We need a wheel drive for small scissor lifts: motor, gear reduction and brake in one unit that bolts to the chassis and carries the wheel. Lift builders buy it through our dealers, two per machine, and I'm planning on 5,000 units a year. It's a mid-priced product, so cost counts, but a stranded lift costs us the dealer. Regular wear parts must come out with hand tools and with the gear oil left in, and someone must be able to free the brake by hand to push a dead machine.

The machine weighs 900 kg and has 230 mm wheels. Each drive is rated 24 V, 400 W: 40 N m at 88 rpm at the wheel for an hour, in air up to 40 °C, and 315 N m for up to 20 seconds. With the power off, two drives must hold the machine on a 30% slope with a factor of two in hand. Each wheel carries 430 kg. It gets hosed and driven through puddles, so IP67. The existing controller has two M6 studs for the motor, reverses their polarity and limits them to 160 A. Its two-pin brake socket, a DT06-2S, gives 24 V for half a second, then 12 V. It sits up to a metre away.

The unit bolts to the inside of a chassis plate with a 150 mm hole and six M10 screws on a 180 mm circle. Outboard of that mounting face, the wheel's face is at 60 mm and the middle of its tread at 40 mm. The wheel has a 50 mm pilot and six M10 screws on a 74 mm circle. Inboard there's room for 220 mm diameter by 220 mm length, cable aside. Keep it under 20 kg. We have machining, sheet metal, welding, moulding, painting and test benches, plus the usual suppliers of castings, forgings, gears, pressings, extrusions, windings, electronics and heat treatment.

---

**What the wheel asks**

On a 30% slope, 900 kg pulls with 900 x 9.81 x 0.287 = 2.5 kN. At a radius of 115 mm, shared by two drives, that is 146 N m each, so the brake must hold 292 N m. The drive must give 315 N m for 20 s and 40 N m for an hour. The wheel load of 430 kg, taken as 4.3 kN, acts 40 mm outboard of the mounting face.

The controller has two studs and reverses their polarity, which suits a permanent magnet motor with brushes. A brushless motor would need its own inverter inside a sealed, hot case. I accept brushes and make them easy to change.

**Getting 315 N m out of 220 mm**

A worm gearbox would turn the motor across the axle. My motor, from its front plate to the brake's seat, is nearly 150 mm long, and the room reaches only 110 mm from the axis. So everything sits on one line: hub, bearings, gears, motor, brake.

With one planetary stage of 7:1, the motor would need seven times the torque of a 49:1 drive. At the same rotor diameter its 30 mm core would grow to 210 mm, which fills the room alone. One stage of 49:1 with a 12-tooth sun needs a 576-tooth ring, 720 mm across at module 1.25. Two stages of 7:1 do it with suns of 12 teeth, three planets of 30 and one shared ring of 72, whose pitch circle is 90 mm.

The motor then turns at 88 x 49 = 4,300 rpm and gives 0.89 N m for 400 W. That is 43.4 N m at the wheel before losses, so the gears may lose 8%. At the peak it must give 315 / 49 = 6.4 N m plus losses. I estimate 0.75 mWb a pole for 12 mm of ferrite; with 384 conductors in a lap winding that gives 384 x 0.00075 / 2π = 0.046 N m/A, or 7.3 N m at 160 A. Only 12% is left for all losses, so the planets run on needle cages and not on plain bushes. That holds for cold magnets: ferrite loses about 0.2% of its flux per kelvin, so at 110 °C, 90 K up, 7.3 x 0.82 = 6.0 N m is left, too little even without losses. A longer core that made up the 18% would take 0.046 x 450 / 0.82 = 25 V at 4,300 rpm when cold, more than there is. So the magnets are thinner arcs of samarium-cobalt, which loses about 0.04% per kelvin: sized for 3% more flux cold, they give 7.3 x 1.03 x 0.96 = 7.2 N m at 110 °C, 11% of it for losses, and take 21 V cold, at a higher price.

The worst torque in the gears comes from the brake, which slips at about 400 N m at the wheel. Each output sun mesh then carries 400 / 7 / 3 / 0.0075 = 2.5 kN. With about 23 mm of full tooth width and a form factor near 0.3, the root sees about 300 MPa, assuming equal sharing. The sun's 12.6 mm root circle sees 145 MPa in torsion. Case-hardened 16MnCr5 suits both: it endures about 430 MPa at the root and yields in shear above 300. The flanks see about 1,500, its limit for long life, only while the brake slips.

**Carrying the wheel**

The tread lies 10.5 mm from the middle of a bearing pair just outboard of the flange. Two deep groove rows there, 15 mm apart, would put 4.3 x (0.5 + 10.5/15) = 5.2 kN on the front one. Angular contact bearings back to back, with 25 degrees on a 102.5 mm ball circle, act as if 63 mm apart, and the front one carries 2.9 kN against a rating of 21 kN. I take 90 x 115 x 13 mm. A nut sets the preload, about 1 kN, judged by the hub's drag.

The housing is ductile iron. Over 50 K an aluminium seat of 115 mm would outgrow the steel ring by about 0.05 mm, and the fit is only 0.02 tight. The hub is 42CrMo4; its rear end forms the output carrier, with three posts between the planets.

**Holding and letting go**

A brake on the hub with my disc's 26 mm mean radius, two faces and friction of 0.4 would need 14 kN of spring force for 292 N m. On the motor shaft, three springs of 130 N give 390 x 2 x 0.4 x 0.026 = 8.1 N m, or 397 at the wheel. A 20 ohm coil pulls the plate back 0.25 mm with 1.2 A, then holds it with 0.6 A and 7 W. Three hollow screws keep plate and springs on the magnet and reset the gap as the linings wear.

For towing, the two M4 cover screws go through the magnet into threads in the armature plate and draw it back. The cover is off meanwhile, so the brake isn't sealed while the machine is pushed. Two spare M4 x 16 screws have to be supplied, so that it can go back on for the push.

**Motor, current and heat**

Four samarium-cobalt arcs, 5 mm thick, sit in a steel barrel with a 6 mm wall, and the 112 mm core runs with 8 mm of air gap. At a remanence of 1.0 T they give 1.0 x 5 / (5 + 1.05 x 8) = 0.37 T in the gap; 12 mm of ferrite with 1 mm of gap would give 0.39 x 12 / (12 + 1.05) = 0.36 T, 3% less. With 1 mm of gap, samarium-cobalt arcs for this flux would be only 0.6 mm thick. The wide gap leaks more at its ends, so the flux is to be measured on the first motor. By the estimated flux, 0.89 N m takes 19 A cold and 20 A at 110 °C; I size the current path for 33 A lasting, to leave room for losses. Two brushes of 10 x 12.5 mm share each polarity, at 13 A/cm² then and 64 at 160 A. Each sits under a screwed cap on the outside of the end shield.

The two motor cores and the two brake cores share one cable of about 1.3 m through an M20 gland. It ends in M6 lugs and a DT04-2P two-pin receptacle. Inside, two clipped links join opposite brush holders, and a grommet keeps brush dust out of the brake.

**How 5,000 a year are made**

The housing is sand cast with one core and turned from both ends. Hub and ring gear are forged; a broach cuts the ring's teeth, so they run straight through its 54 mm. Planets and suns are hobbed and case hardened. Motor plate, end shield and brake cover are A380 die castings with draft, and with stock on their seats. The 300,000 core sheets a year pay for a progressive die. Brake plates are laser cut and ground flat. Bearings, seals, magnets, commutator, brushes with their holders and caps, coil and friction disc are bought.

**Assembly and service**

The front bearing, hub, rear bearing and nut go into the housing first, then the main seal, the ring gear and both gear stages, each gear in view. The motor is wired and closed on the bench. Its front cup slides over the ring gear, and the hub is turned until the sun drops into mesh. Four long bolts clamp it. Brushes, brake and cover follow, then 0.15 litres of oil through the hub's centre. Brushes come out under their caps and the friction disc from behind the cover, with the oil left in.

**Check against the brief**

- Interfaces: met. Pilots of 150 and 50 mm, six M10 on 180 and on 74 mm, wheel face at 60 mm.
- Room: met. 195 mm in diameter and 199 mm long inboard, against 220 for each, cover screws included.
- Mass: 18 kg estimated against 20; to be weighed.
- Wheel load: met by calculation, 2.9 kN on the worse bearing, plus 1 kN of preload, against 21.
- 40 N m at 88 rpm: to be tested, since it rests on the estimated flux.
- 315 N m within 160 A: torque to be tested, winding to be changed. By the same flux, the motor gives 7.2 N m with its magnets at 110 °C against 6.4 plus losses. Its 1.5 mm wire then gains about 4 K a second, so 20 s from 175 °C would end near 255, past class H. The wire must be thicker, and since 1.8 mm would still gain about 40 K, the winding must also start below 140 °C.
- One hour at 40 °C: to be tested. The full 33 A x 24 V less 369 W at the wheel leaves at most 423 W of heat, enough to warm 18 kg of metal by 170 K if none escaped. I estimate a case 50 to 70 K warmer and a winding of up to 175 °C, close to the 180 of class H; a heat balance must settle it before release.
- Slope: met by calculation, 2.7 times the slope's torque, and still 2.0 at friction of 0.3. Brake release at 24 V is to be tested.
- Controller connections and cable: met, with M6 lugs, a DT04-2P and 1.3 m against one.
- Hand release and wear parts: open. Hand tools do and the oil stays in, but the cover needs 229 mm from the mounting face to come off, past the 220. The buyer must say if that space is free, or the cover's joint must move 10 mm back.
- IP67: O-rings, seals or sealing washers close every joint; to be tested.
- Cost: not costed; quotes for the parts are still to be asked.

The weak spots are the following. The ring gear's six screws hold 6 x 9 kN x 0.12 x 0.063 m = 408 N m by friction against 389 when the brake slips, so two dowels back them up, which alone would see 110 MPa in shear, where soft steel bears about 240. The rear motor bearing loses its 0.02 mm grip in the aluminium after about 70 K, and then only its snap ring and the nest's floor locate it endways; a retaining compound, not in the model yet, must keep it from turning. The input carrier isn't ground after its spline is hardened, so its distortion needs watching on the first batch.

design.py (build123d, millimetres) builds the pieces and their assembly, and ends with product, the parts list, where each made piece names the folder of its shop programs. Its other words: bodies: what moves as one, the first standing still; joins: how the copies of a body hold; joints: a tree, each at 0 in the pose drawn; after: joints that move first; stops: copies that meet at the end of a range; couples: gears, screws, belts and cables; springs: their two ends; cables: drawn only; order: each copy with the way it comes from, and how far; show: about six seconds of the product at work; stands: false if it is held, hung or bolted down; mounted: what a wall, door or bench holds; planet: wheels on a carrier; part_of: the larger machine; in_place: wound, tied or threaded where it sits; carries: the load of its use; yearly: how many are made in a year; spec: the ratings, loads, sizes and flows of such a product; drives: what moves each axis; tools: tool points with their payload. Part 1 of 3:

FILE: design.py
"""Wheel drive for a small scissor lift: 24 V 400 W brushed motor, 49:1 planetary reducer, spring-applied brake."""
from functools import cache
from math import acos, cos, degrees, hypot, pi, radians, sin, sqrt, tan

from build123d import *

# Each piece is built about its own Z axis. Names in _Z are stations: millimetres behind the flange's front face.
# Turned outlines are lists of (diameter, z) or (diameter, z, chamfer).

# ---------------------------------------------------------------- fits and threads
PRESS = 0.04  # a ground pin is this much over its reamed hole
SUN_PRESS = 0.02  # a ground shank over its ground socket, which lies under a bearing's seat
KNURL_GRIP = 0.06  # a knurled seat over its bore
SEAT = 0.01  # a bearing's seat, k5 or N7, is this much tight
NEST_GRIP = 0.02  # and the seat of a C3 bearing in aluminium, N7, which keeps its grip to 90 C
FLOAT = 0.02  # play of a bearing's ring that must slide
NEEDLE_PLAY = 0.03  # radial play of a planet on its needles
SLIP = 0.04  # a pilot or journal is this much under its hole
REGISTER_SLIP = 0.1  # and a spigot in the housing's or the barrel's bore
REAMING = 0.2  # what a drill leaves for the reamer
PITCH = {3: 0.5, 4: 0.7, 5: 0.8, 6: 1.0, 10: 1.5}
CLEAR = {3: 3.4, 4: 4.5, 5: 5.5, 6: 6.6}
CORD, O_GROOVE_W, O_GROOVE_DEEP = 2, 2.7, 1.5  # O-ring and its groove
THIN_CORD, THIN_GROOVE_W, THIN_GROOVE_DEEP = 1.5, 2, 1.15  # and the thin ones of cover and brush gear
LEAD_IN_L, LEAD_IN_ANGLE = 2, 20  # the cone that a radial O-ring enters by, ISO 3601-2

# ---------------------------------------------------------------- gear housing
FLANGE_D, FLANGE_T = 195, 15
CHASSIS_PILOT_D, CHASSIS_PILOT_L = 150, 5
CHASSIS_PCD, CHASSIS_HOLES, CHASSIS_M, CHASSIS_TURN = 180, 6, 10, -15  # chassis face: 6 x M10 on PCD 180
BODY_D, NOSE_D, NOSE_Z, NOSE_L = 147, 136, -56, 12
NOSE_BLEND, BODY_BLEND, PILOT_BLEND = 4, 2, 1.5
SEAL_ID, SEAL_OD, SEAL_W, SEAL_Z = 95, 130, 12, -55.5  # DIN 3760 shaft seal 95 x 130 x 12
SEAL_RIBS, SEAL_BAND, SEAL_TURN = 20, (111, 122), 12
TIE_PCD, TIES, TIE_M, TIE_L, TIE_SHANK_D, TIE_THREAD_L = 164, 4, 6, 115, 5.3, 18
MAIN_ID, MAIN_OD, MAIN_W, MAIN_Z = 90, 115, 13, -43.5  # angular contact bearings 71818
RIB_D, RIB_T = 108, 2  # rib between the outer rings; the inner rings stand free of each other, so the nut sets the preload
REGISTER_D = 138  # bore of the housing's rear and of the barrel
SPIGOT_D, MAIN_SEAT_D = REGISTER_D - REGISTER_SLIP, MAIN_OD - 2 * SEAT
CLOCK_D, CLOCK_L, CLOCK_PCD, CLOCK_TURN = 3, 16, 144, 45  # dowel that clocks motor plate and barrel
SHIELD_DOWEL_L, SHIELD_DOWEL_PCD = 8, 137  # dowel in the shield's spigot, which clocks the brushes to the magnets
LABEL_Z, LABEL_W, LABEL_FROM, LABEL_ARC = -34, 24, -78, 40

# ---------------------------------------------------------------- hub
WHEEL_Z = -60
PILOT_D, PILOT_L, PILOT_ROOT, RECESS_D, RECESS_DEEP = 50, 12, 1, 40, 7
WHEEL_PCD, WHEEL_HOLES, WHEEL_M, WHEEL_DEEP = 74, 6, 10, 16  # wheel face: 6 x M10 on PCD 74
PLUG_M, PLUG_PITCH, PLUG_L, PLUG_HEAD_D, PLUG_HEAD_H, PLUG_KEY, PLUG_RING_T = 20, 1.5, 12, 25.5, 4, 8, 1.5
NUT_M, NUT_PITCH, NUT_D, NUT_T, NUT_PCD, NUT_HOLE = 85, 1.5, 104, 8.5, 94.5, 4
NUT_SLIT_R, NUT_SLIT_AT, NUT_SLIT_W = 36, 4.5, 0.8  # two slits, which the lock screws draw shut on the thread
RELIEF_D, RELIEF_W = 82.5, 3  # in front of the nut's thread
CAGE_D, CAGE_BORE, WINDOW_D = 82, 40, 42  # the hub's rear is the output carrier
POST_PCD, POST_ANGLES, POST_M, POST_SCREW_L = 68, (48, 72, 168, 192, 288, 312), 5, 14
PILOT_BEARING = (10, 22, 6)  # 6900
OIL_NOTCH_D, OIL_NOTCH_DEEP, OIL_NOTCH_TURN = 6, 10, 60  # lead the oil past the pilot bearing, and take a puller

# ---------------------------------------------------------------- gearing
MODULE, PRESSURE_ANGLE, SHIFT, BACKLASH = 1.25, 20, 0.3, 0.06
SUN_TEETH, PLANET_TEETH, PLANETS = 12, 30, 3
RING_TEETH = SUN_TEETH + 2 * PLANET_TEETH
STAGE = 1 + RING_TEETH / SUN_TEETH
ORBIT = MODULE * (SUN_TEETH + PLANET_TEETH) / 2
SUN_TIP_D = MODULE * (SUN_TEETH + 2 + 2 * SHIFT)
SUN_ROOT_D = MODULE * (SUN_TEETH - 2.5 + 2 * SHIFT)
PLANET_TIP_D = MODULE * (PLANET_TEETH + 2 - 2 * SHIFT)
RING_TIP_D = MODULE * (RING_TEETH - 1.6 - 2 * SHIFT)
RING_ROOT_D = MODULE * (RING_TEETH + 2.5 - 2 * SHIFT)
OUTPUT_FACE, INPUT_FACE, END_PLAY = 25, 12, 0.2
PIN_D, SHANK_D, OUTPUT_SHANK_L = 14, 12, 11
PLANET_BORE, NEEDLE_W = 20, 12  # needle cages K 14 x 20 x 12, whose width lies 0.2 to 0.8 under its name; two in each output planet
JOURNAL_D = PIN_D - NEEDLE_PLAY
PLANET_LEAD_IN, SUN_LEAD_IN, RING_LEAD_IN = 0.8, 1.5, 1.2  # at the ends of the teeth
WASHER_D, WASHER_T, PIN_CLEAR = 26, 1, 14.2
CLIP_T, CLIP_GROOVE_W = 1, 1.1  # DIN 471 rings 12, 14 and 17
PIN_GROOVE_D, SPLINE_GROOVE_D, SHAFT_GROOVE_D = 13.4, 16.2, 11.5
CAGE_PLATE_T, CAGE_PLATE_BORE = 5, 28
CARRIER_D, CARRIER_T, CARRIER_RECESS_D, CARRIER_HUB_D, CARRIER_HUB_L = 78, 7, 26, 25, 6  # the lugs of the DIN 471 ring 17 open within the recess
SPLINE_D, SPLINE_L = 17, 11  # 40 MPa on its flanks when the brake slips
THRUST_PLATE_T, THRUST_PLATE_BORE = 1.5, 28
RING_D, RING_L, RING_FLANGE_T, RING_Z = 106, 54, 8, -6
RING_PCD, RING_SCREWS, RING_M, RING_SCREW_L = 126, 6, 6, 20
RING_DOWEL_D, RING_DOWEL_L, RING_DOWEL_ANGLES = 6, 16, (30, 210)
RING_HOLE_ANGLE, RING_SLOT_ANGLE = RING_DOWEL_ANGLES  # the ring takes one dowel in a reamed hole and the other in a radial slot
RING_SLOT_W, RING_SLOT_L = RING_DOWEL_D + SLIP, 7  # width +-0.02; its flanks take torque, and its length the error in the dowels' distance
SUN_NECK_D, SUN_FACE, SUN_NECK_L, SUN_SHANK_D, SUN_SHANK_L = 12, 14, 3, 10, 19
CROSS_PIN_D, CROSS_PIN_L, CROSS_PIN_AT = 3, 18, 15

REAR_MAIN_Z = MAIN_Z + MAIN_W + RIB_T
NUT_Z = REAR_MAIN_Z + MAIN_W
FLOOR_Z = NUT_Z + NUT_T  # the output carrier's face
POST_H = OUTPUT_FACE + 2 * WASHER_T + END_PLAY
CARRIER_Z = 26
INPUT_Z = CARRIER_Z + CARRIER_T
INPUT_STACK = INPUT_FACE + 2 * WASHER_T + END_PLAY
INPUT_PIN_L, OUTPUT_PIN_L = 18, 32
PILOT_BEARING_Z = FLOOR_Z - 0.5 - PILOT_BEARING[2]
SUN_Z = INPUT_Z + 0.5

# ---------------------------------------------------------------- motor
BARREL_D, SHIELD_Z = 150, 108
TUBE_BORE, BARREL_REGISTER_L = 136, 8  # the tube stays as drawn between its two bores, and stops the magnets
PLATE_T, PLATE_SPIGOT_L, SPIGOT_BORE = 4, 6.5, 129  # motor plate
CUP_BORE, CUP_WALL, WEB_Z, WEB_T, BOSS_D = 107, 3.5, 52, 4, 45  # the cup slides over the ring gear and leads the sun into mesh
LIP_SEAL, SEAL_STOP_T, WAVE_T = (20, 30, 7), 1.5, 1  # the seal goes in from the gear side
TRACK_D, TRACK_NOSE = 19.9, (18, 2.5)  # the seal's track, within DIN 3760's 20 h11, lies under the seat, so that the bearing passes it clear
FRONT_BEARING, REAR_BEARING = (20, 37, 9), (15, 32, 9)  # 6904 and 6002
BARREL_Z = FLANGE_T + PLATE_T
BARREL_L = SHIELD_Z - BARREL_Z
FRONT_BEARING_Z = WEB_Z + LIP_SEAL[2] + SEAL_STOP_T + WAVE_T
REAR_BEARING_Z = 151
POLES, MAGNET_BORE, MAGNET_ARC, MAGNET_L, MAGNET_Z = 4, 128, 68, 35, 68.5
MAGNET_CLIP_WIRE, MAGNET_CLIP_BEND, MAGNET_CLIP_LEG, MAGNET_CLIP_FREE = 1.6, 12.25, 18, 15  # a wire spring in each gap, bent 15 degrees wider
CORE_D, CORE_BORE, CORE_Z, LAMINATION_T, LAMINATIONS = 112, 25, 73, 0.5, 60
INTERLOCKS, INTERLOCK_PCD, INTERLOCK_D, INTERLOCK_H = 4, 60, 3, 0.25  # half-sheared pegs, which clock each sheet to the next
SLOTS, SLOT_ROOT_R, SLOT_TOP_R, TOOTH_W, SLOT_MOUTH = 24, 38, 53, 5, 2.5
CORE_L = LAMINATIONS * LAMINATION_T
HEAD_L, HEAD_BORE = 12, 52  # winding heads
LINER_T, LINER_CUFF, INSULATOR_T, INSULATOR_BORE = 0.3, 2, 1, 28  # slot liners, which stand out past the end insulators
COMMUTATOR_D, COMMUTATOR_BORE, COMMUTATOR_Z, COMMUTATOR_L, RISER_D, RISER_L = 44, 18, 125.5, 20, 50, 4
SHAFT_Z = SUN_Z + SUN_FACE + SUN_NECK_L
COLLAR_D, BRAKE_SEAT_D, SHAFT_END_Z = 27.5, 12, 176
KEY_W, KEY_L, KEY_DEEP, KEY_Z = 4, 10, 2.5, 166.5  # DIN 6885 key 4 x 4 x 10

# ---------------------------------------------------------------- end shield (z from the barrel's end)
RIM_T, EAR_R, EAR_ROOT, SHIELD_SPIGOT_L = 7, 6.5, 16, 4
SHELL_D, SHELL_L, SHELL_WALL, CONE_D, CONE_TOP = 100, 51, 4, 136, 20
FINS, FIN_D, FIN_T, FIN_TURN, FIN_DRAFT, FIN_BLEND = 18, 115, 2.4, 5, 1, 0.9
BLOCK_FRONT_D, BLOCK_REAR_D, BLOCK_W, BLOCK_L = 139, 120, 35, 47
BRUSH_AT, HOLDER_SEAT_R, HOLDER_SEAT_D, HOLDER_FLANGE_D, HOLDER_LIP = 30, 58, 30, 29, 2.5
HOLDER_D, HOLDER_GRIP, HOLDER_WALL, HOLDER_END_R = 24, 0.08, 7.5, 41  # the holder's phenolic body
HOLDER_KEY_D, HOLDER_KEY_R = 3, 11.6  # a bead on it runs in a keyway, and squares the brush to the bars
HOLDER_RING_D, HOLDER_RING_DEEP, HOLDER_MOUTH_D = 26.25, 2, 27.5  # counterbore for its O-ring, with a lead-in
GUIDE_WALL, GUIDE_HEAD_D = 1.2, 20  # the holder's brass guide
TERMINAL_R, TERMINAL_H, TERMINAL_PAD, TERMINAL_M, TERMINAL_SCREW_L = 35, 11.3, (7.2, 9), 4, 6  # tapped pad on the guide's bare tail
LUG_T, LUG_L, LUG_BARREL_D, TERMINAL_WASHER_T = 1, 14, 5.6, 0.8
LINK_D, LINK_R, LINK_CLIP_ANGLES, LINK_CLIP_PCD = 3.6, 32, (90, 180), 48  # links between opposite holders
LINK_CLIP_T, LINK_CLIP_W, LINK_CLIP_M, LINK_CLIP_SCREW_L = 1, 6.4, 3, 8
CAP_D, CAP_T, CAP_FLUTES = 26, 3, 24
CAP_M, CAP_L, CAP_RING_BORE, CAP_GAP = 18, 5, 21, 0.15  # the cap lands on the contact disc, with its head clear of the holder
BRUSH_W, BRUSH_T, BRUSH_L, CONTACT_D, CONTACT_T = 12.5, 10, 21, 16.8, 1  # 13 A/cm2 at the rated current
BRUSH_SPRING = dict(wire=0.6, outer=9, active_coils=10, free_length=34)  # 4.3 N, and 2.4 N after 10 mm of wear
INLET_TURN, INLET_AT, INLET_R, INLET_W, INLET_L, INLET_WALL = -45, 25, 63, 30, 41, 6
INLETS = (INLET_TURN, INLET_TURN + 180)  # the cable may leave on either side; a plug shuts the other
INLET_M, INLET_PITCH, INLET_SEAT_D = 20, 1.5, 28.5  # cable gland M20 x 1.5
COVER_BORE, PAD_T, PAD_RIM_H, LEDGE_D = 81.5, 4, 1, 72  # the pad pilots the cover outside and the brake inside its rim
PAD_D = COVER_BORE - REGISTER_SLIP
NEST_D, NEST_AT, NEST_BORE = 40, 40, 24  # bearing nest
SNAP_GROOVE_D, SNAP_T, SNAP_GROOVE_W = 33.7, 1.2, 1.3  # DIN 472 ring 32
STUD_D, STUD_AT, LEAD_BOSS_D = 9, 44.5, 11  # bosses for the brake screws, the link clips and the grommet
FACE_RING_D = 145  # O-ring between barrel and shield
DRAFT, STOCK = 1.5, 0.6  # of the die castings

# ---------------------------------------------------------------- brake and cover
BRAKE_D, BRAKE_PCD, BRAKE_M, BRAKE_SCREW_L = 78, 67, 4, 35
BRAKE_SCREW_ANGLES, SPRING_ANGLES = (30, 150, 270), (90, 210, 330)
COVER_SCREW_ANGLES, RELEASE_ANGLES = (60, 240), (120, 300)
COUNTER_T, KEEPER_T, PLATE_SKIN, PLATE_BORE, AIR_GAP = 2.5, 4.5, 0.25, 27, 0.25  # both plates are ground by their skin
COUNTER_D, COUNTER_SLIP = 76, 0.2
DISC_D, LINING_BORE, DISC_T = 57, 47, 5.5
YOKE_L, YOKE_BORE, COIL_ID, COIL_OD, COIL_DEEP = 17.5, 20, 40, 57, 12.5
SLEEVE_M, SLEEVE_PITCH, SLEEVE_BORE, SLEEVE_AF, SLEEVE_HEAD_H = 7, 0.75, 4.3, 8, 4.5  # hollow screws: they keep the armature plate on and set its gap
SLEEVE_ENGAGED, SLEEVE_TAPPED, SLEEVE_WAY_D = 5, 7.5, 7.3
POCKET_D, POCKET_DEEP, SINK_D, SINK_DEEP = 7.5, 14.5, 8, 5.5
BRAKE_SPRING = dict(wire=1.4, outer=7, active_coils=6, free_length=18.3)  # 130 N each
LEAD_W, LEAD_R, CONNECTOR = 8, 34, (4.5, 6.8, 18)  # way of the coil's leads, and the connector in it
LEAD_D, LEAD_PITCH, GROMMET_D, GROMMET_L, GROMMET_FLANGE = 2, 3, 7, 8, (9.5, 1.5)  # shuts the brushes' dust out of the brake
HEX_AF, BRAKE_HUB_L, BRAKE_HUB_NOSE = 22, 13, (19, 4)
COVER_D, COVER_WALL, COVER_DRAFT, COVER_ROUND, COVER_SCREW_L = 85, 2.5, 1, 3.5, 16
COVER_GAP, COVER_BORE_L, COVER_LEAD_IN, SEALING_WASHER_T = 0.75, 5.5, 1.2, 1  # the cover lands on the brake, with its rim clear of the shield
BRAKE_Z = SHIELD_Z + SHELL_L + PAD_T
DISC_Z = BRAKE_Z + COUNTER_T
KEEPER_Z = DISC_Z + DISC_T
YOKE_Z = KEEPER_Z + KEEPER_T + AIR_GAP
BRAKE_HUB_Z = REAR_BEARING_Z + REAR_BEARING[2]
COVER_Z = SHIELD_Z + SHELL_L + COVER_GAP
COVER_L = YOKE_Z + YOKE_L + COVER_WALL - COVER_Z
CABLE_D, CABLE_SLEEVE_D = 14, 13

# ---------------------------------------------------------------- pose
AXIS_HEIGHT = FLANGE_D / 2
FRAME_TURN, HUB_TURN = -60, 11


# ================================================================ helpers
def polar(r, angle):
    return r * cos(radians(angle)), r * sin(radians(angle))


def circle_of(pcd, angles):
    """Places on a pitch circle; a number of angles means that many, evenly spaced."""
    return [polar(pcd / 2, a) for a in (evenly(angles) if isinstance(angles, int) else angles)]


def evenly(count, start=0):
    return [start + 360 * k / count for k in range(count)]


def lean(length, draft=DRAFT):
    """How far a drafted wall leans over this length."""
    return length * tan(radians(draft))


def mouth_of(bore, length=LEAD_IN_L):
    """The diameter at which an O-ring's lead-in of this length begins."""
    return bore + 2 * lean(length, LEAD_IN_ANGLE)


def chamfered(outline):
    """The (diameter, z) points of a closed turned outline, with its chamfers cut."""
    points = []
    for k, (d, z, *chamfer_size) in enumerate(outline):
        if not chamfer_size:
            points.append((d, z))
            continue
        for d1, z1, *_ in (outline[k - 1], outline[(k + 1) % len(outline)]):
            share = chamfer_size[0] / hypot((d1 - d) / 2, z1 - z)
            points.append((d + (d1 - d) * share, z + (z1 - z) * share))
    return points


def half_section(outline, radius=0, keep=(), blends=None):
    """The sketch that is revolved; with a radius, its corners are rounded where their sides allow, but for those to keep. blends: {corner: radius}."""
    points = [(d / 2, z) for d, z in chamfered(outline)]
    with BuildSketch(Plane.XZ) as sketch:
        Polygon(*points, align=None)
        for k, p in enumerate(points if radius else ()):
            room = min(hypot(p[0] - q[0], p[1] - q[1]) for q in (points[k - 1], points[(k + 1) % len(points)]))
            if p[0] and room > 2.2 * radius and (2 * p[0], p[1]) not in keep:
                fillet(sketch.vertices().sort_by_distance((*p, 0))[0], radius)
        for (d, z), blend in (blends or {}).items():
            fillet(sketch.vertices().sort_by_distance((d / 2, z, 0))[0], blend)
    return sketch.sketch


def ring_outline(bore, outside, length, edge=0, start=0):
    corners = [(bore, start), (outside, start), (outside, start + length), (bore, start + length)]
    return [(d, z, edge) if edge and d else (d, z) for d, z in corners]


def turned(outline):
    with BuildPart() as part:
        revolve(half_section(outline), Axis.Z)
    return part.part


class Bore(BasePartObject):
    """A hole from the surface along -Z, with a countersunk mouth; a blind thread or reamed hole goes on as drilled."""

    def __init__(self, d, deep, mouth=0, drilled=0, reamed=False):
        outline = [(0, 0), *([(mouth, 0), (d, (d - mouth) / 2)] if mouth else [(d, 0)]), (d, -deep)]
        if drilled:
            core = d - (REAMING if reamed else PITCH[d])
            outline += [(core, -deep), (core, -drilled)]
        super().__init__(turned([*outline, (0, outline[-1][1])]), mode=Mode.SUBTRACT)


def hexagon(across, z=0):
    with BuildSketch(Plane.XY.offset(z)) as sketch:
        RegularPolygon(across / 2, 6, major_radius=False)
    return sketch.sketch


def front_holes(places, z):
    return [Location((x, y, z), (180, 0, 0)) for x, y in places]


def rear_holes(places, z):
    return [Location((x, y, z)) for x, y in places]


def radial(r, angle, z):
    """A place on the side of a round piece: its Z points outward, its X along the axis to the front."""
    return Location((0, 0, z), (0, 0, angle)) * Location((r, 0, 0), (0, 90, 0))


def tooth_half_angle(teeth, shift, thinner, r):
    """Half the angle that an involute tooth spans at radius r, in degrees."""
    alpha = radians(PRESSURE_ANGLE)
    pitch_r = MODULE * teeth / 2
    roll = acos(min(1, pitch_r * cos(alpha) / r))
    thick = MODULE * (pi / 2 + 2 * shift * tan(alpha)) - thinner
    return degrees(thick / 2 / pitch_r + tan(alpha) - alpha - tan(roll) + roll)


def flank(teeth, shift, thinner, root_d, tip_d, steps=4):
    """(radius, half angle) up one flank, from the root circle to the tip."""
    start = max(root_d / 2, MODULE * teeth / 2 * cos(radians(PRESSURE_ANGLE)))
    radii = [start + (tip_d / 2 - start) * k / steps for k in range(steps + 1)]
    return [(r, tooth_half_angle(teeth, shift, thinner, r)) for r in ([root_d / 2] if start > root_d / 2 else []) + radii]


def toothed(teeth, rise, turn=0):
    """The outline of a spur wheel with this flank; a tooth lies on +X, turned by turn."""
    with BuildSketch() as sketch:
        with BuildLine():
            for a in evenly(teeth, turn):
                up = [polar(r, a - half) for r, half in rise]
                down = [polar(r, a + half) for r, half in rise[::-1]]
                Spline(*up)
                RadiusArc(up[-1], down[0], -rise[-1][0])
                Spline(*down)
                RadiusArc(down[-1], polar(rise[0][0], a + 360 / teeth - rise[0][1]), -rise[0][0])
        make_face()
    return sketch.sketch


def tooth_gaps(teeth, shift, root_d, tip_d):
    """What the hob takes out of a blank."""
    with BuildSketch() as gaps:
        Circle(tip_d)
        add(toothed(teeth, flank(teeth, shift, BACKLASH, root_d, tip_d + 0.2)), mode=Mode.SUBTRACT)
    return gaps.sketch


RING_FLANK = flank(RING_TEETH, -SHIFT, -BACKLASH, RING_TIP_D, RING_ROOT_D)  # of the broach
SPLINE_FLANK = flank(SUN_TEETH, SHIFT, 0, SUN_ROOT_D + 1.6, SPLINE_D + 0.2, steps=6)  # of the broach
PINS = circle_of(2 * ORBIT, PLANETS)
ON_FLOOR = (Align.CENTER, Align.CENTER, Align.MIN)

# ================================================================ reducer
HOUSING = [
    (SEAL_OD, NOSE_Z, 0.5), (NOSE_D, NOSE_Z, 0.8), (NOSE_D, NOSE_Z + NOSE_L), (BODY_D, NOSE_Z + NOSE_L + (BODY_D - NOSE_D) / 2),
    (BODY_D, -CHASSIS_PILOT_L - (CHASSIS_PILOT_D - BODY_D) / 2), (CHASSIS_PILOT_D - SLIP, -CHASSIS_PILOT_L), (CHASSIS_PILOT_D - SLIP, 0),
    (FLANGE_D, 0, 0.8), (FLANGE_D, FLANGE_T, 0.8), (mouth_of(REGISTER_D), FLANGE_T), (REGISTER_D, FLANGE_T - LEAD_IN_L), (REGISTER_D, RING_Z),
    (MAIN_SEAT_D, RING_Z, 1), (MAIN_SEAT_D, REAR_MAIN_Z), (RIB_D, REAR_MAIN_Z), (RIB_D, MAIN_Z + MAIN_W), (MAIN_SEAT_D, MAIN_Z + MAIN_W),
    (MAIN_SEAT_D, SEAL_Z + SEAL_W, 0.5), (SEAL_OD, SEAL_Z + SEAL_W)]
HOUSING_BLENDS = dict(zip(HOUSING[2:6], (NOSE_BLEND, BODY_BLEND, PILOT_BLEND, PILOT_BLEND)))
RING_THREAD_DEEP, RING_DOWEL_DEEP, CLOCK_DEEP = 14, 9, 6.5


def make_gear_housing():
    with BuildPart() as housing:
        revolve(half_section(HOUSING, blends=HOUSING_BLENDS), Axis.Z)
        with Locations(front_holes(circle_of(CHASSIS_PCD, evenly(CHASSIS_HOLES, CHASSIS_TURN)), 0)):
            Bore(CHASSIS_M, FLANGE_T, mouth=CHASSIS_M + 1)
        with Locations(front_holes(circle_of(TIE_PCD, TIES), 0)):
            Bore(TIE_M, FLANGE_T)
        with Locations(rear_holes(circle_of(RING_PCD, RING_SCREWS), RING_Z)):
            Bore(RING_M, RING_THREAD_DEEP, drilled=RING_THREAD_DEEP + 3)
        with Locations(rear_holes(circle_of(RING_PCD, RING_DOWEL_ANGLES), RING_Z)):
            Bore(RING_DOWEL_D, RING_DOWEL_DEEP, drilled=RING_DOWEL_DEEP + 0.5, reamed=True)
        with Locations(rear_holes(circle_of(CLOCK_PCD, [CLOCK_TURN]), FLANGE_T)):
            Bore(CLOCK_D, CLOCK_DEEP, drilled=CLOCK_DEEP + 0.5, reamed=True)
    return housing.part


HUB_FLOOR = FLOOR_Z - WHEEL_Z
HUB_L = HUB_FLOOR + POST_H
HUB_SHOULDER, HUB_SEAT_END = MAIN_Z - WHEEL_Z, NUT_Z - WHEEL_Z - 2
HUB_NEST, PLUG_SEAT = PILOT_BEARING_Z - WHEEL_Z, RECESS_DEEP - PILOT_L
OIL_WAY_D, PLUG_THREAD_DEEP, POST_THREAD_DEEP, PIN_HOLE_DEEP = PLUG_M - PLUG_PITCH, 14, 11, OUTPUT_SHANK_L + 1
HUB = [
    (OIL_WAY_D, PLUG_SEAT), (RECESS_D, PLUG_SEAT), (RECESS_D, -PILOT_L, 0.5), (PILOT_D - SLIP, -PILOT_L, 0.8), (PILOT_D - SLIP, 0),
    (SEAL_ID, 0, 0.8), (SEAL_ID, HUB_SHOULDER), (MAIN_ID + SEAT, HUB_SHOULDER), (MAIN_ID + SEAT, HUB_SEAT_END, 0.8), (RELIEF_D, HUB_SEAT_END),
    (RELIEF_D, HUB_SEAT_END + RELIEF_W), (NUT_M, HUB_SEAT_END + RELIEF_W), (NUT_M, HUB_FLOOR, 1), (CAGE_D, HUB_FLOOR), (CAGE_D, HUB_L, 0.5),
    (CAGE_BORE, HUB_L), (CAGE_BORE, HUB_FLOOR), (PILOT_BEARING[1] - SEAT, HUB_FLOOR, 0.4), (PILOT_BEARING[1] - SEAT, HUB_NEST), (OIL_WAY_D, HUB_NEST)]
HUB_BLENDS = {HUB[4]: PILOT_ROOT}


def make_output_hub():
    with BuildPart() as hub:
        revolve(half_section(HUB, blends=HUB_BLENDS), Axis.Z)
        with Locations(front_holes([(0, 0)], PLUG_SEAT)):
            Bore(PLUG_M, PLUG_THREAD_DEEP)
        with Locations(front_holes(circle_of(WHEEL_PCD, WHEEL_HOLES), 0)):
            Bore(WHEEL_M, WHEEL_DEEP, mouth=WHEEL_M + 1, drilled=WHEEL_DEEP + 4)
        with Locations(rear_holes(PINS, HUB_L)):  # planet windows, which leave three posts
            Bore(WINDOW_D, POST_H)
        with Locations(rear_holes(PINS, HUB_FLOOR)):
            Bore(SHANK_D, PIN_HOLE_DEEP, drilled=PIN_HOLE_DEEP + 0.5, reamed=True)
        with Locations(rear_holes(circle_of(PILOT_BEARING[1], evenly(PLANETS, OIL_NOTCH_TURN)), HUB_FLOOR)):
            Bore(OIL_NOTCH_D, OIL_NOTCH_DEEP)
        with Locations(rear_holes(circle_of(POST_PCD, POST_ANGLES), HUB_L)):
            Bore(POST_M, POST_THREAD_DEEP, drilled=POST_THREAD_DEEP + 3)
    return hub.part


NUT = [(NUT_M, 0), (NUT_D, 0, 0.5), (NUT_D, NUT_T, 0.5), (NUT_M, NUT_T)]
NUT_LOCK_ANGLES, NUT_SPANNER_ANGLES = (0, 180), (60, 120, 240, 300)
NUT_LOCK_M, NUT_LOCK_L, NUT_SINK_D = 3, 8, 6.8  # ISO 10642 M3, just under flush


def make_bearing_nut():
    with BuildPart() as nut:
        revolve(half_section(NUT), Axis.Z)
        with Locations(rear_holes(circle_of(NUT_PCD, NUT_SPANNER_ANGLES), NUT_T)):
            Bore(NUT_HOLE, NUT_T)
        with Locations(rear_holes(circle_of(NUT_PCD, NUT_LOCK_ANGLES), NUT_T)):
            Bore(NUT_LOCK_M, NUT_T)
            Bore(CLEAR[NUT_LOCK_M], NUT_T - NUT_SLIT_AT, mouth=NUT_SINK_D)
        with Locations([Location((*polar(NUT_SLIT_R, a), NUT_SLIT_AT), (0, 0, a)) for a in NUT_LOCK_ANGLES]):
            Box(NUT_D, NUT_D, NUT_SLIT_W, align=(Align.MIN, Align.CENTER, Align.MIN), mode=Mode.SUBTRACT)
    return nut.part


RING_BORE = RING_TIP_D - 0.2  # the broach cuts the tips too
RING = [(RING_BORE, 0), (SPIGOT_D, 0, 0.8), (SPIGOT_D, RING_FLANGE_T), (RING_D, RING_FLANGE_T), (RING_D, RING_L, 0.8),
        (RING_BORE + 4 * RING_LEAD_IN, RING_L), (RING_BORE, RING_L - RING_LEAD_IN)]


def make_ring_gear():
    with BuildPart() as ring:
        revolve(half_section(RING), Axis.Z)
        extrude(toothed(RING_TEETH, RING_FLANK, 180 / RING_TEETH), RING_L, mode=Mode.SUBTRACT)
        with Locations(rear_holes(circle_of(RING_PCD, RING_SCREWS), RING_FLANGE_T)):
            Bore(CLEAR[RING_M], RING_FLANGE_T)
        with Locations(rear_holes(circle_of(RING_PCD, [RING_HOLE_ANGLE]), RING_FLANGE_T)):
            Bore(RING_DOWEL_D, RING_FLANGE_T)
        with BuildSketch():
            with Locations(circle_of(RING_PCD, [RING_SLOT_ANGLE])):
                SlotOverall(RING_SLOT_L, RING_SLOT_W, rotation=RING_SLOT_ANGLE)
        extrude(amount=RING_FLANGE_T, mode=Mode.SUBTRACT)
    return ring.part


def planet(face):
    with BuildPart() as wheel:
        revolve(half_section([(PLANET_BORE, 0, 0.5), (PLANET_TIP_D, 0, PLANET_LEAD_IN), (PLANET_TIP_D, face, PLANET_LEAD_IN), (PLANET_BORE, face, 0.5)]), Axis.Z)
        extrude(tooth_gaps(PLANET_TEETH, -SHIFT, PLANET_TIP_D - 4.5 * MODULE, PLANET_TIP_D), face, mode=Mode.SUBTRACT)
    return wheel.part


def make_output_planet():
    return planet(OUTPUT_FACE)


def make_input_planet():
    return planet(INPUT_FACE)


def pin_shank(length):
    return [(0, -length), (SHANK_D + PRESS, -length, 0.6), (SHANK_D + PRESS, 0), (JOURNAL_D, 0)]


PIN_GROOVE_AT = INPUT_STACK + THRUST_PLATE_T
OUTPUT_PIN = [*pin_shank(OUTPUT_SHANK_L), (JOURNAL_D, OUTPUT_PIN_L, 0.6), (0, OUTPUT_PIN_L)]
INPUT_PIN = [*pin_shank(CARRIER_T - 0.2), (JOURNAL_D, PIN_GROOVE_AT), (PIN_GROOVE_D, PIN_GROOVE_AT), (PIN_GROOVE_D, PIN_GROOVE_AT + CLIP_GROOVE_W),
             (JOURNAL_D, PIN_GROOVE_AT + CLIP_GROOVE_W), (JOURNAL_D, INPUT_PIN_L, 0.3), (0, INPUT_PIN_L)]


def make_output_pin():
    return turned(OUTPUT_PIN)


def make_input_pin():
    return turned(INPUT_PIN)


def make_thrust_washer():
    with BuildPart() as washer:
        with BuildSketch():
            Circle(WASHER_D / 2)
            Circle(PIN_CLEAR / 2, mode=Mode.SUBTRACT)
        extrude(amount=WASHER_T)
    return washer.part


POST_SINK_D = 11.3  # ISO 10642 M5, just under flush


def make_cage_plate():
    with BuildPart() as plate:
        with BuildSketch():
            Circle(CAGE_D / 2)
            Circle(CAGE_PLATE_BORE / 2, mode=Mode.SUBTRACT)
        extrude(amount=CAGE_PLATE_T)
        with Locations(rear_holes(PINS, CAGE_PLATE_T)):
            Bore(PIN_D, CAGE_PLATE_T)
        with Locations(rear_holes(circle_of(POST_PCD, POST_ANGLES), CAGE_PLATE_T)):
            Bore(CLEAR[POST_M], CAGE_PLATE_T, mouth=POST_SINK_D)
    return plate.part


CARRIER_BORE = SUN_ROOT_D + 1.4
SPLINE_END = SPLINE_L - CARRIER_HUB_L
CARRIER = [(CARRIER_BORE, -CARRIER_HUB_L, 0.5), (CARRIER_HUB_D, -CARRIER_HUB_L, 0.5), (CARRIER_HUB_D, 0), (CARRIER_D, 0, 0.5), (CARRIER_D, CARRIER_T, 0.5),
           (CARRIER_RECESS_D, CARRIER_T), (CARRIER_RECESS_D, SPLINE_END), (CARRIER_BORE, SPLINE_END)]
CARRIER_BLENDS = {CARRIER[2]: 1.2}


def make_input_carrier():
    with BuildPart() as carrier:
        revolve(half_section(CARRIER, blends=CARRIER_BLENDS), Axis.Z)
        extrude(toothed(SUN_TEETH, SPLINE_FLANK), SPLINE_L, both=True, mode=Mode.SUBTRACT)
        with Locations(rear_holes(PINS, CARRIER_T)):
            Bore(SHANK_D, CARRIER_T)
    return carrier.part


def make_thrust_plate():
    with BuildPart() as plate:
        with BuildSketch():
            Circle(CARRIER_D / 2)
            Circle(THRUST_PLATE_BORE / 2, mode=Mode.SUBTRACT)
            with Locations(PINS):
                Circle(PIN_CLEAR / 2, mode=Mode.SUBTRACT)
        extrude(amount=THRUST_PLATE_T)
    return plate.part


SUN_TEETH_AT = PILOT_BEARING[2] + 1  # z from the pilot's end
SPLINE_AT = CARRIER_Z - CARRIER_HUB_L - PILOT_BEARING_Z
OUTPUT_SUN_L = INPUT_Z - PILOT_BEARING_Z
OUTPUT_SUN = [
    (0, 0), (PILOT_BEARING[0] - FLOAT, 0, 0.5), (PILOT_BEARING[0] - FLOAT, PILOT_BEARING[2]), (SUN_NECK_D, PILOT_BEARING[2]), (SUN_NECK_D, SUN_TEETH_AT),
    (SUN_TIP_D, SUN_TEETH_AT + SUN_LEAD_IN), (SUN_TIP_D, SPLINE_AT), (SPLINE_D, SPLINE_AT), (SPLINE_D, SPLINE_AT + SPLINE_L), (SPLINE_GROOVE_D, SPLINE_AT + SPLINE_L),
    (SPLINE_GROOVE_D, SPLINE_AT + SPLINE_L + CLIP_GROOVE_W), (SPLINE_D, SPLINE_AT + SPLINE_L + CLIP_GROOVE_W), (SPLINE_D, OUTPUT_SUN_L, 0.3),
    (0, OUTPUT_SUN_L)]
INPUT_SUN_L = SUN_FACE + SUN_NECK_L + SUN_SHANK_L
INPUT_SUN = [
    (0, 0), (SUN_NECK_D, 0), (SUN_TIP_D, SUN_LEAD_IN), (SUN_TIP_D, SUN_FACE), (SUN_NECK_D, SUN_FACE), (SUN_NECK_D, SUN_FACE + SUN_NECK_L),
    (SUN_SHANK_D + SUN_PRESS, SUN_FACE + SUN_NECK_L), (SUN_SHANK_D + SUN_PRESS, INPUT_SUN_L, 0.6), (0, INPUT_SUN_L)]


def make_output_sun():
    with BuildPart() as sun:
        revolve(half_section(OUTPUT_SUN), Axis.Z)
        extrude(tooth_gaps(SUN_TEETH, SHIFT, SUN_ROOT_D, SUN_TIP_D), OUTPUT_SUN_L, mode=Mode.SUBTRACT)
    return sun.part


def make_input_sun():
    with BuildPart() as sun:
        revolve(half_section(INPUT_SUN), Axis.Z)
        extrude(tooth_gaps(SUN_TEETH, SHIFT, SUN_ROOT_D, SUN_TIP_D), SUN_FACE, mode=Mode.SUBTRACT)
        with Locations(radial(SUN_SHANK_D, 0, SUN_FACE + SUN_NECK_L + CROSS_PIN_AT)):
            Bore(CROSS_PIN_D, 2 * SUN_SHANK_D)
    return sun.part


# ================================================================ motor
O_GROOVE_D = REGISTER_D - 2 * O_GROOVE_DEEP
SPIGOT_RING_BORE, O_GROOVE_FROM_FACE = 132, 3.5  # the ring is stretched 2% on its groove
O_GROOVES_AT = (-O_GROOVE_FROM_FACE, PLATE_T + O_GROOVE_FROM_FACE)  # z from the housing's rear face
WEB_AT = WEB_Z - FLANGE_T
SEAL_STOP_AT = WEB_AT + LIP_SEAL[2]
WAVE_AT = SEAL_STOP_AT + SEAL_STOP_T
BOSS_END = WAVE_AT + WAVE_T + FRONT_BEARING[2]
SHAFT_WAY_D, PLATE_RIM_CAST_D = 24, BARREL_D + 2 * STOCK + 0.4
PLATE_RIM = [(SPIGOT_BORE - 2, -PLATE_SPIGOT_L), (SPIGOT_D, -PLATE_SPIGOT_L, 0.6), (SPIGOT_D, 0), (BARREL_D, 0, 0.3), (BARREL_D, PLATE_T, 0.3),
             (SPIGOT_D, PLATE_T), (SPIGOT_D, PLATE_T + PLATE_SPIGOT_L, 0.6), (SPIGOT_BORE - 2, PLATE_T + PLATE_SPIGOT_L)]
PLATE_BORES = [(BOSS_D + 4, BOSS_END), (FRONT_BEARING[1] + FLOAT, BOSS_END, 0.6), (FRONT_BEARING[1] + FLOAT, WAVE_AT), (SHAFT_WAY_D, WAVE_AT),
               (SHAFT_WAY_D, SEAL_STOP_AT), (LIP_SEAL[1], SEAL_STOP_AT), (LIP_SEAL[1], WEB_AT + 1), (mouth_of(LIP_SEAL[1]), WEB_AT - 1)]


@cache
def motor_plate_casting():
    """A cup over the ring gear, with stock on both spigots, the rim and the bores."""
    front, rear = -PLATE_SPIGOT_L - STOCK, PLATE_T + PLATE_SPIGOT_L + STOCK
    spigot, cup = REGISTER_D + 2 * STOCK, CUP_BORE + 2 * CUP_WALL
    bearing, seal, way = (d - 2 * STOCK for d in (FRONT_BEARING[1], LIP_SEAL[1], SHAFT_WAY_D))
    with BuildPart() as casting:
        revolve(half_section([
            (SPIGOT_BORE + 1.6, front), (spigot, front), (spigot + 0.4, -STOCK), (PLATE_RIM_CAST_D, -STOCK), (BARREL_D + 2 * STOCK, PLATE_T + STOCK),
            (spigot + 0.4, PLATE_T + STOCK), (spigot, rear), (SPIGOT_BORE + 1.6, rear), (SPIGOT_BORE + 0.8, PLATE_T),
            (cup + 2 * lean(WEB_AT), PLATE_T), (cup, WEB_AT + WEB_T), (BOSS_D + 0.8, WEB_AT + WEB_T), (BOSS_D, BOSS_END + STOCK),
            (bearing, BOSS_END + STOCK), (bearing - 0.8, WAVE_AT + STOCK), (way, WAVE_AT + STOCK), (way - 0.2, SEAL_STOP_AT - STOCK),
            (seal - 0.6, SEAL_STOP_AT - STOCK), (seal, WEB_AT), (CUP_BORE, WEB_AT), (CUP_BORE + 2 * lean(WEB_AT), 0), (SPIGOT_BORE + 0.8, 0)], 1,
                             keep=[(PLATE_RIM_CAST_D, -STOCK), (way - 0.2, SEAL_STOP_AT - STOCK)]), Axis.Z)
    return casting.part


def make_motor_plate():
    with BuildPart() as plate:
        add(motor_plate_casting())
        far = BARREL_D + 10
        revolve(half_section([*PLATE_RIM, (SPIGOT_BORE - 2, WEB_AT), (far, WEB_AT), (far, -10), (SPIGOT_BORE - 2, -10)]), Axis.Z, mode=Mode.SUBTRACT)
        revolve(half_section([*PLATE_BORES, (0, WEB_AT - 1), (0, BOSS_END + 2), (BOSS_D + 4, BOSS_END + 2)]), Axis.Z, mode=Mode.SUBTRACT)
        for z in O_GROOVES_AT:
            revolve(half_section(ring_outline(O_GROOVE_D, far, O_GROOVE_W, start=z - O_GROOVE_W / 2)), Axis.Z, mode=Mode.SUBTRACT)
        with Locations(rear_holes(circle_of(CLOCK_PCD, [CLOCK_TURN]), PLATE_T)):
            Bore(CLOCK_D, PLATE_T)
    return plate.part


MAGNET_AT, DOWEL_NOTCH_PCD, DOWEL_NOTCH_L = MAGNET_Z - BARREL_Z, SHIELD_DOWEL_PCD + REGISTER_SLIP, SHIELD_DOWEL_L / 2 + 0.5
BARREL = [(mouth_of(REGISTER_D), 0), (BARREL_D, 0, 0.4), (BARREL_D, BARREL_L, 0.4), (REGISTER_D, BARREL_L, 0.6), (REGISTER_D, MAGNET_AT),
          (TUBE_BORE, MAGNET_AT), (TUBE_BORE, BARREL_REGISTER_L), (REGISTER_D, BARREL_REGISTER_L), (REGISTER_D, LEAD_IN_L)]


def make_barrel():
    with BuildPart() as barrel:
        revolve(half_section(BARREL), Axis.Z)
        with Locations(front_holes(circle_of(CLOCK_PCD, [CLOCK_TURN]), 0)):
            Bore(CLOCK_D, CLOCK_DEEP, drilled=CLOCK_DEEP + 0.5, reamed=True)
        with Locations(rear_holes(circle_of(DOWEL_NOTCH_PCD, [CLOCK_TURN]), BARREL_L)):
            Bore(CLOCK_D, DOWEL_NOTCH_L)
    return barrel.part


def make_magnet_clip():
    """A hairpin in the YZ plane, with its bend at the front."""
    with BuildPart() as clip:
        with BuildLine(Plane.YZ) as path:
            Line((MAGNET_CLIP_BEND, MAGNET_CLIP_LEG), (MAGNET_CLIP_BEND, 0))
            ThreePointArc((MAGNET_CLIP_BEND, 0), (0, -MAGNET_CLIP_BEND), (-MAGNET_CLIP_BEND, 0))
            Line((-MAGNET_CLIP_BEND, 0), (-MAGNET_CLIP_BEND, MAGNET_CLIP_LEG))
        with BuildSketch(Plane((0, MAGNET_CLIP_BEND, MAGNET_CLIP_LEG))):
            Circle(MAGNET_CLIP_WIRE / 2)
        sweep(path=path.line)
    return clip.part


def on_shaft(station):
    return station - SHAFT_Z


SHAFT_L, SOCKET_DEEP = on_shaft(SHAFT_END_Z), SUN_SHANK_L + 0.5
SHAFT_GROOVE_AT = on_shaft(BRAKE_HUB_Z + BRAKE_HUB_L)
TRACK_L = on_shaft(FRONT_BEARING_Z) - 1
SHAFT = [
    (SUN_SHANK_D, 0, 0.4), (TRACK_NOSE[0], 0), (TRACK_D, TRACK_NOSE[1]), (TRACK_D, TRACK_L), (FRONT_BEARING[0] + SEAT, TRACK_L + 0.5),
    (FRONT_BEARING[0] + SEAT, on_shaft(FRONT_BEARING_Z + FRONT_BEARING[2])),
    (CORE_BORE + KNURL_GRIP, on_shaft(FRONT_BEARING_Z + FRONT_BEARING[2]), 0.5), (CORE_BORE + KNURL_GRIP, on_shaft(CORE_Z + CORE_L)),
    (COLLAR_D, on_shaft(CORE_Z + CORE_L)), (COLLAR_D, on_shaft(COMMUTATOR_Z)), (COMMUTATOR_BORE + KNURL_GRIP, on_shaft(COMMUTATOR_Z)),
    (COMMUTATOR_BORE + KNURL_GRIP, on_shaft(REAR_BEARING_Z), 0.4), (REAR_BEARING[0] + SEAT, on_shaft(REAR_BEARING_Z)),
    (REAR_BEARING[0] + SEAT, on_shaft(BRAKE_HUB_Z - 0.3), 0.4),
    (BRAKE_SEAT_D - 0.02, on_shaft(BRAKE_HUB_Z - 0.3)), (BRAKE_SEAT_D - 0.02, SHAFT_GROOVE_AT), (SHAFT_GROOVE_D, SHAFT_GROOVE_AT),
    (SHAFT_GROOVE_D, SHAFT_GROOVE_AT + CLIP_GROOVE_W), (BRAKE_SEAT_D - 0.02, SHAFT_GROOVE_AT + CLIP_GROOVE_W), (BRAKE_SEAT_D - 0.02, SHAFT_L, 0.5),
    (0, SHAFT_L), (0, SOCKET_DEEP + 0.5), (SUN_SHANK_D - REAMING, SOCKET_DEEP + 0.5), (SUN_SHANK_D - REAMING, SOCKET_DEEP), (SUN_SHANK_D, SOCKET_DEEP)]


def make_motor_shaft():
    """The seats of the core and the commutator are knurled."""
    with BuildPart() as shaft:
        revolve(half_section(SHAFT), Axis.Z)
        with Locations(radial(FRONT_BEARING[0], 0, CROSS_PIN_AT)):
            Bore(CROSS_PIN_D, 2 * FRONT_BEARING[0])
        with BuildSketch(Plane(radial(BRAKE_SEAT_D / 2 - KEY_DEEP, 0, on_shaft(KEY_Z)))):
            SlotOverall(KEY_L, KEY_W)
        extrude(amount=KEY_W, mode=Mode.SUBTRACT)
    return shaft.part


def slot_side(r, inset=0):
    """A point at radius r on one side of the slot that lies on +X, between teeth of even width."""
    half = pi / SLOTS
    return r, r * tan(half) - TOOTH_W / 2 / cos(half) - inset

def both_sides(side):
    return [(x, -y) for x, y in side] + side[::-1]


def slot_outline():
    """The slot with its mouth, which runs out past the rim."""
    return both_sides([slot_side(SLOT_ROOT_R), slot_side(SLOT_TOP_R), (SLOT_TOP_R + 1.5, SLOT_MOUTH / 2), (CORE_D / 2 + 1, SLOT_MOUTH / 2)])


INTERLOCK_PLACES = circle_of(INTERLOCK_PCD, INTERLOCKS)


def make_lamination():
    with BuildPart() as lamination:
        with BuildSketch():
            Circle(CORE_D / 2)
            Circle(CORE_BORE / 2, mode=Mode.SUBTRACT)
            with PolarLocations(0, SLOTS):
                Polygon(*slot_outline(), align=None, mode=Mode.SUBTRACT)
        extrude(amount=LAMINATION_T)
        with Locations(front_holes(INTERLOCK_PLACES, 0)):
            Bore(INTERLOCK_D, INTERLOCK_H)
        with Locations(rear_holes(INTERLOCK_PLACES, LAMINATION_T)):
            Cylinder(INTERLOCK_D / 2, INTERLOCK_H, align=ON_FLOOR)
    return lamination.part


INSULATOR_HOLE = INTERLOCK_D + 0.4


def insulator_outline():
    """A finger over each tooth."""
    gap = both_sides([slot_side(SLOT_TOP_R), slot_side(SLOT_ROOT_R)])
    return [tuple(Vector(corner).rotate(Axis.Z, a))[:2] for a in evenly(SLOTS) for corner in gap]


def make_end_insulator():
    with BuildPart() as insulator:
        with BuildSketch():
            Polygon(*insulator_outline(), align=None)
            Circle(INSULATOR_BORE / 2, mode=Mode.SUBTRACT)
            with Locations(INTERLOCK_PLACES):
                Circle(INSULATOR_HOLE / 2, mode=Mode.SUBTRACT)
        extrude(amount=INSULATOR_T)
    return insulator.part


PAD_TOP, NEST_FLOOR = SHELL_L + PAD_T, BRAKE_HUB_Z - SHIELD_Z
SNAP_GROOVE_AT = REAR_BEARING_Z - SHIELD_Z - SNAP_GROOVE_W
END_WALL_AT, LEDGE_AT, HOLDER_SINK = PAD_TOP - SHELL_WALL, SHELL_L - SHELL_WALL, BLOCK_FRONT_D / 2 - HOLDER_SEAT_R
PAD_RIM_TOP, COUNTER_SEAT_D = PAD_TOP + PAD_RIM_H, COUNTER_D + COUNTER_SLIP
COVER_RING_BORE, COVER_RING_AT, COVER_GROOVE_D = 78, PAD_TOP - THIN_GROOVE_W / 2, COVER_BORE - 2 * THIN_GROOVE_DEEP
LINK_CLIP_SCREWS = circle_of(LINK_CLIP_PCD, LINK_CLIP_ANGLES)
HOLDER_LEAD_IN = (HOLDER_MOUTH_D - HOLDER_D) / 2 / tan(radians(30))  # one cone leads in both the O-ring and the body
BRAKE_SCREWS_IN_SHIELD = circle_of(BRAKE_PCD, [INLET_TURN + a for a in BRAKE_SCREW_ANGLES])
SHIELD_FRONT = [(BARREL_D + 40, 0), (SPIGOT_D, 0), (SPIGOT_D, -SHIELD_SPIGOT_L, 0.6), (SPIGOT_BORE - 2, -SHIELD_SPIGOT_L)]
SHIELD_NEST = [(NEST_D + 4, NEST_AT), (REAR_BEARING[1] - NEST_GRIP, NEST_AT, 0.5), (REAR_BEARING[1] - NEST_GRIP, NEST_FLOOR), (NEST_BORE, NEST_FLOOR),
               (NEST_BORE, PAD_TOP + 1)]
SHIELD_REAR = [(NEST_BORE - 4, PAD_TOP), (COUNTER_SEAT_D, PAD_TOP), (COUNTER_SEAT_D, PAD_RIM_TOP, 0.3), (PAD_D, PAD_RIM_TOP, 0.3), (PAD_D, SHELL_L),
               (FIN_D + 4, SHELL_L)]


def block(reach, width, angle, start, end, edge=0):
    """A drafted block on the shield's side, of this reach and width at its rear end, where its edge may be rounded."""
    with BuildPart() as body:
        for z, grow in ((start, lean(end - start)), (end, 0)):
            with BuildSketch(Plane.XY.offset(z).rotated((0, 0, angle))):
                with Locations((SHELL_D / 2 - 16, 0)):
                    RectangleRounded(reach + grow - (SHELL_D / 2 - 16), width + 2 * grow, 2.5 + grow, align=(Align.MIN, Align.CENTER))
        loft(ruled=True)
        if edge:
            fillet(body.edges().group_by(Axis.Z)[-1], edge)
    return body.part


def finned_section(z, below):
    """The bell's outline with its fins, so far below their rear end."""
    bell, half = SHELL_D / 2 + lean(below), FIN_T / 2 + lean(below, FIN_DRAFT)
    with BuildSketch(Plane.XY.offset(z)) as sketch:
        Circle(bell)
        with PolarLocations(0, FINS, start_angle=FIN_TURN):
            Rectangle(FIN_D / 2 - 0.5 + lean(below, FIN_DRAFT), 2 * half, align=(Align.MIN, Align.CENTER))
        fillet([corner for corner in sketch.vertices() if abs(corner.Y) > 1e-3], FIN_BLEND)
    return sketch.sketch


@cache
def shield_room():
    """What the die's core leaves free: the bell, the hollows of the blocks, and the bearing nest."""
    front, top, bore = -SHIELD_SPIGOT_L - STOCK, PAD_TOP + STOCK, SHELL_D - 2 * SHELL_WALL
    nest, way = REAR_BEARING[1] - 2 * STOCK, NEST_BORE - 2 * STOCK
    with BuildPart() as room:
        revolve(half_section([(0, front), (SPIGOT_BORE + 0.8, front), (SPIGOT_BORE, RIM_T - 2.5), (bore + 2 * lean(SHELL_L - CONE_TOP), CONE_TOP - 2),
                              (bore, LEDGE_AT), (LEDGE_D + 0.6, LEDGE_AT), (LEDGE_D, END_WALL_AT), (NEST_D + 1, END_WALL_AT),
                              (NEST_D, NEST_AT - STOCK), (nest, NEST_AT - STOCK),
                              (nest - 0.8, NEST_FLOOR - STOCK), (way, NEST_FLOOR - STOCK), (way - 0.4, top), (0, top)], 1,
                             keep=[(SPIGOT_BORE + 0.8, front), (way - 0.4, top)]), Axis.Z)
        for angle in evenly(POLES):
            add(block(HOLDER_SEAT_R - HOLDER_WALL, BLOCK_W - 2 * SHELL_WALL, angle, 0, BLOCK_L - SHELL_WALL + 0.5, edge=1))
            round_seat = radial(0, angle, BRUSH_AT) * turned(ring_outline(0, HOLDER_SEAT_D + 4.5, BARREL_D))
            add(block(SPIGOT_BORE / 2 - 2, BLOCK_W - 2 * SHELL_WALL, angle, 0, BRUSH_AT - 13.5, edge=1) - round_seat)
        for angle in INLETS:
            add(block(INLET_R - INLET_WALL, INLET_W - 2 * SHELL_WALL + 1, angle, 0, INLET_L - SHELL_WALL, edge=1))
    return room.part


@cache
def end_shield_casting():
    """A ribbed bell with four ears, four hollow brush blocks and two bosses for the cable; stock on its seats."""
    front, top = -SHIELD_SPIGOT_L - STOCK, SHELL_L + STOCK
    with BuildPart() as casting:
        with BuildSketch(Plane.XY.offset(-STOCK)):
            Circle(BARREL_D / 2 + 0.1)
            with PolarLocations(0, TIES):
                tips = [(TIE_PCD / 2 + x, y) for x, y in (polar(EAR_R, -50), polar(EAR_R, 50))]
                Polygon((BARREL_D / 2 - 3, -EAR_ROOT), *tips, (BARREL_D / 2 - 3, EAR_ROOT), align=None)
            with Locations(circle_of(TIE_PCD, TIES)):
                Circle(EAR_R)
        extrude(amount=RIM_T + STOCK, taper=DRAFT)
        revolve(half_section([(0, front), (REGISTER_D + 2 * STOCK, front), (REGISTER_D + 2 * STOCK + 0.3, -STOCK), (0, -STOCK)]), Axis.Z)
        loft([finned_section(z, top - z) for z in (RIM_T, top)], ruled=True)
        revolve(half_section([(0, RIM_T), (CONE_D, RIM_T), (SHELL_D, CONE_TOP + 0.5), (0, CONE_TOP + 0.5)]), Axis.Z)
        pad, recess = PAD_D + 2 * STOCK, COUNTER_SEAT_D - 2 * STOCK
        revolve(half_section([(0, top), (pad + 0.4, top), (pad, PAD_RIM_TOP + STOCK), (recess, PAD_RIM_TOP + STOCK), (recess - 0.4, PAD_TOP + STOCK),
                              (0, PAD_TOP + STOCK)]), Axis.Z)
        slope = turned([(0, RIM_T), (BLOCK_FRONT_D, RIM_T), (BLOCK_REAR_D, BLOCK_L), (0, BLOCK_L)])
        for angle in evenly(POLES):
            add(block(BARREL_D / 2, BLOCK_W, angle, RIM_T, SHELL_L) & slope)
        for angle in INLETS:
            add(block(INLET_R + 0.3, INLET_W, angle, RIM_T, INLET_L, edge=2))
        add(shield_room(), mode=Mode.SUBTRACT)
        with Locations([radial(HOLDER_SEAT_R, angle, BRUSH_AT) for angle in evenly(POLES)]):  # cored for the brush holders
            hole, seat = HOLDER_D - 2 * STOCK, HOLDER_SEAT_D - 2 * STOCK
            add(turned([(0, -HOLDER_WALL - 1), (hole - 0.8, -HOLDER_WALL - 1), (hole, STOCK), (seat - 0.2, STOCK), (seat + 0.4, 12), (0, 12)]), mode=Mode.SUBTRACT)
        for places, d in ((BRAKE_SCREWS_IN_SHIELD + LINK_CLIP_SCREWS, STUD_D), ([polar(LEAD_R, INLET_TURN)], LEAD_BOSS_D)):
            with Locations(rear_holes(places, STUD_AT)):
                Cone(d / 2, d / 2 + 0.4, END_WALL_AT - STUD_AT + 1, align=ON_FLOOR)
        with Locations(rear_holes([polar(LEAD_R, INLET_TURN)], END_WALL_AT + 0.5)):  # cored for the grommet
            Cone(GROMMET_D / 2 - STOCK, GROMMET_D / 2 - STOCK + lean(SHELL_WALL + 1), SHELL_WALL + 1, align=ON_FLOOR, mode=Mode.SUBTRACT)
    return casting.part
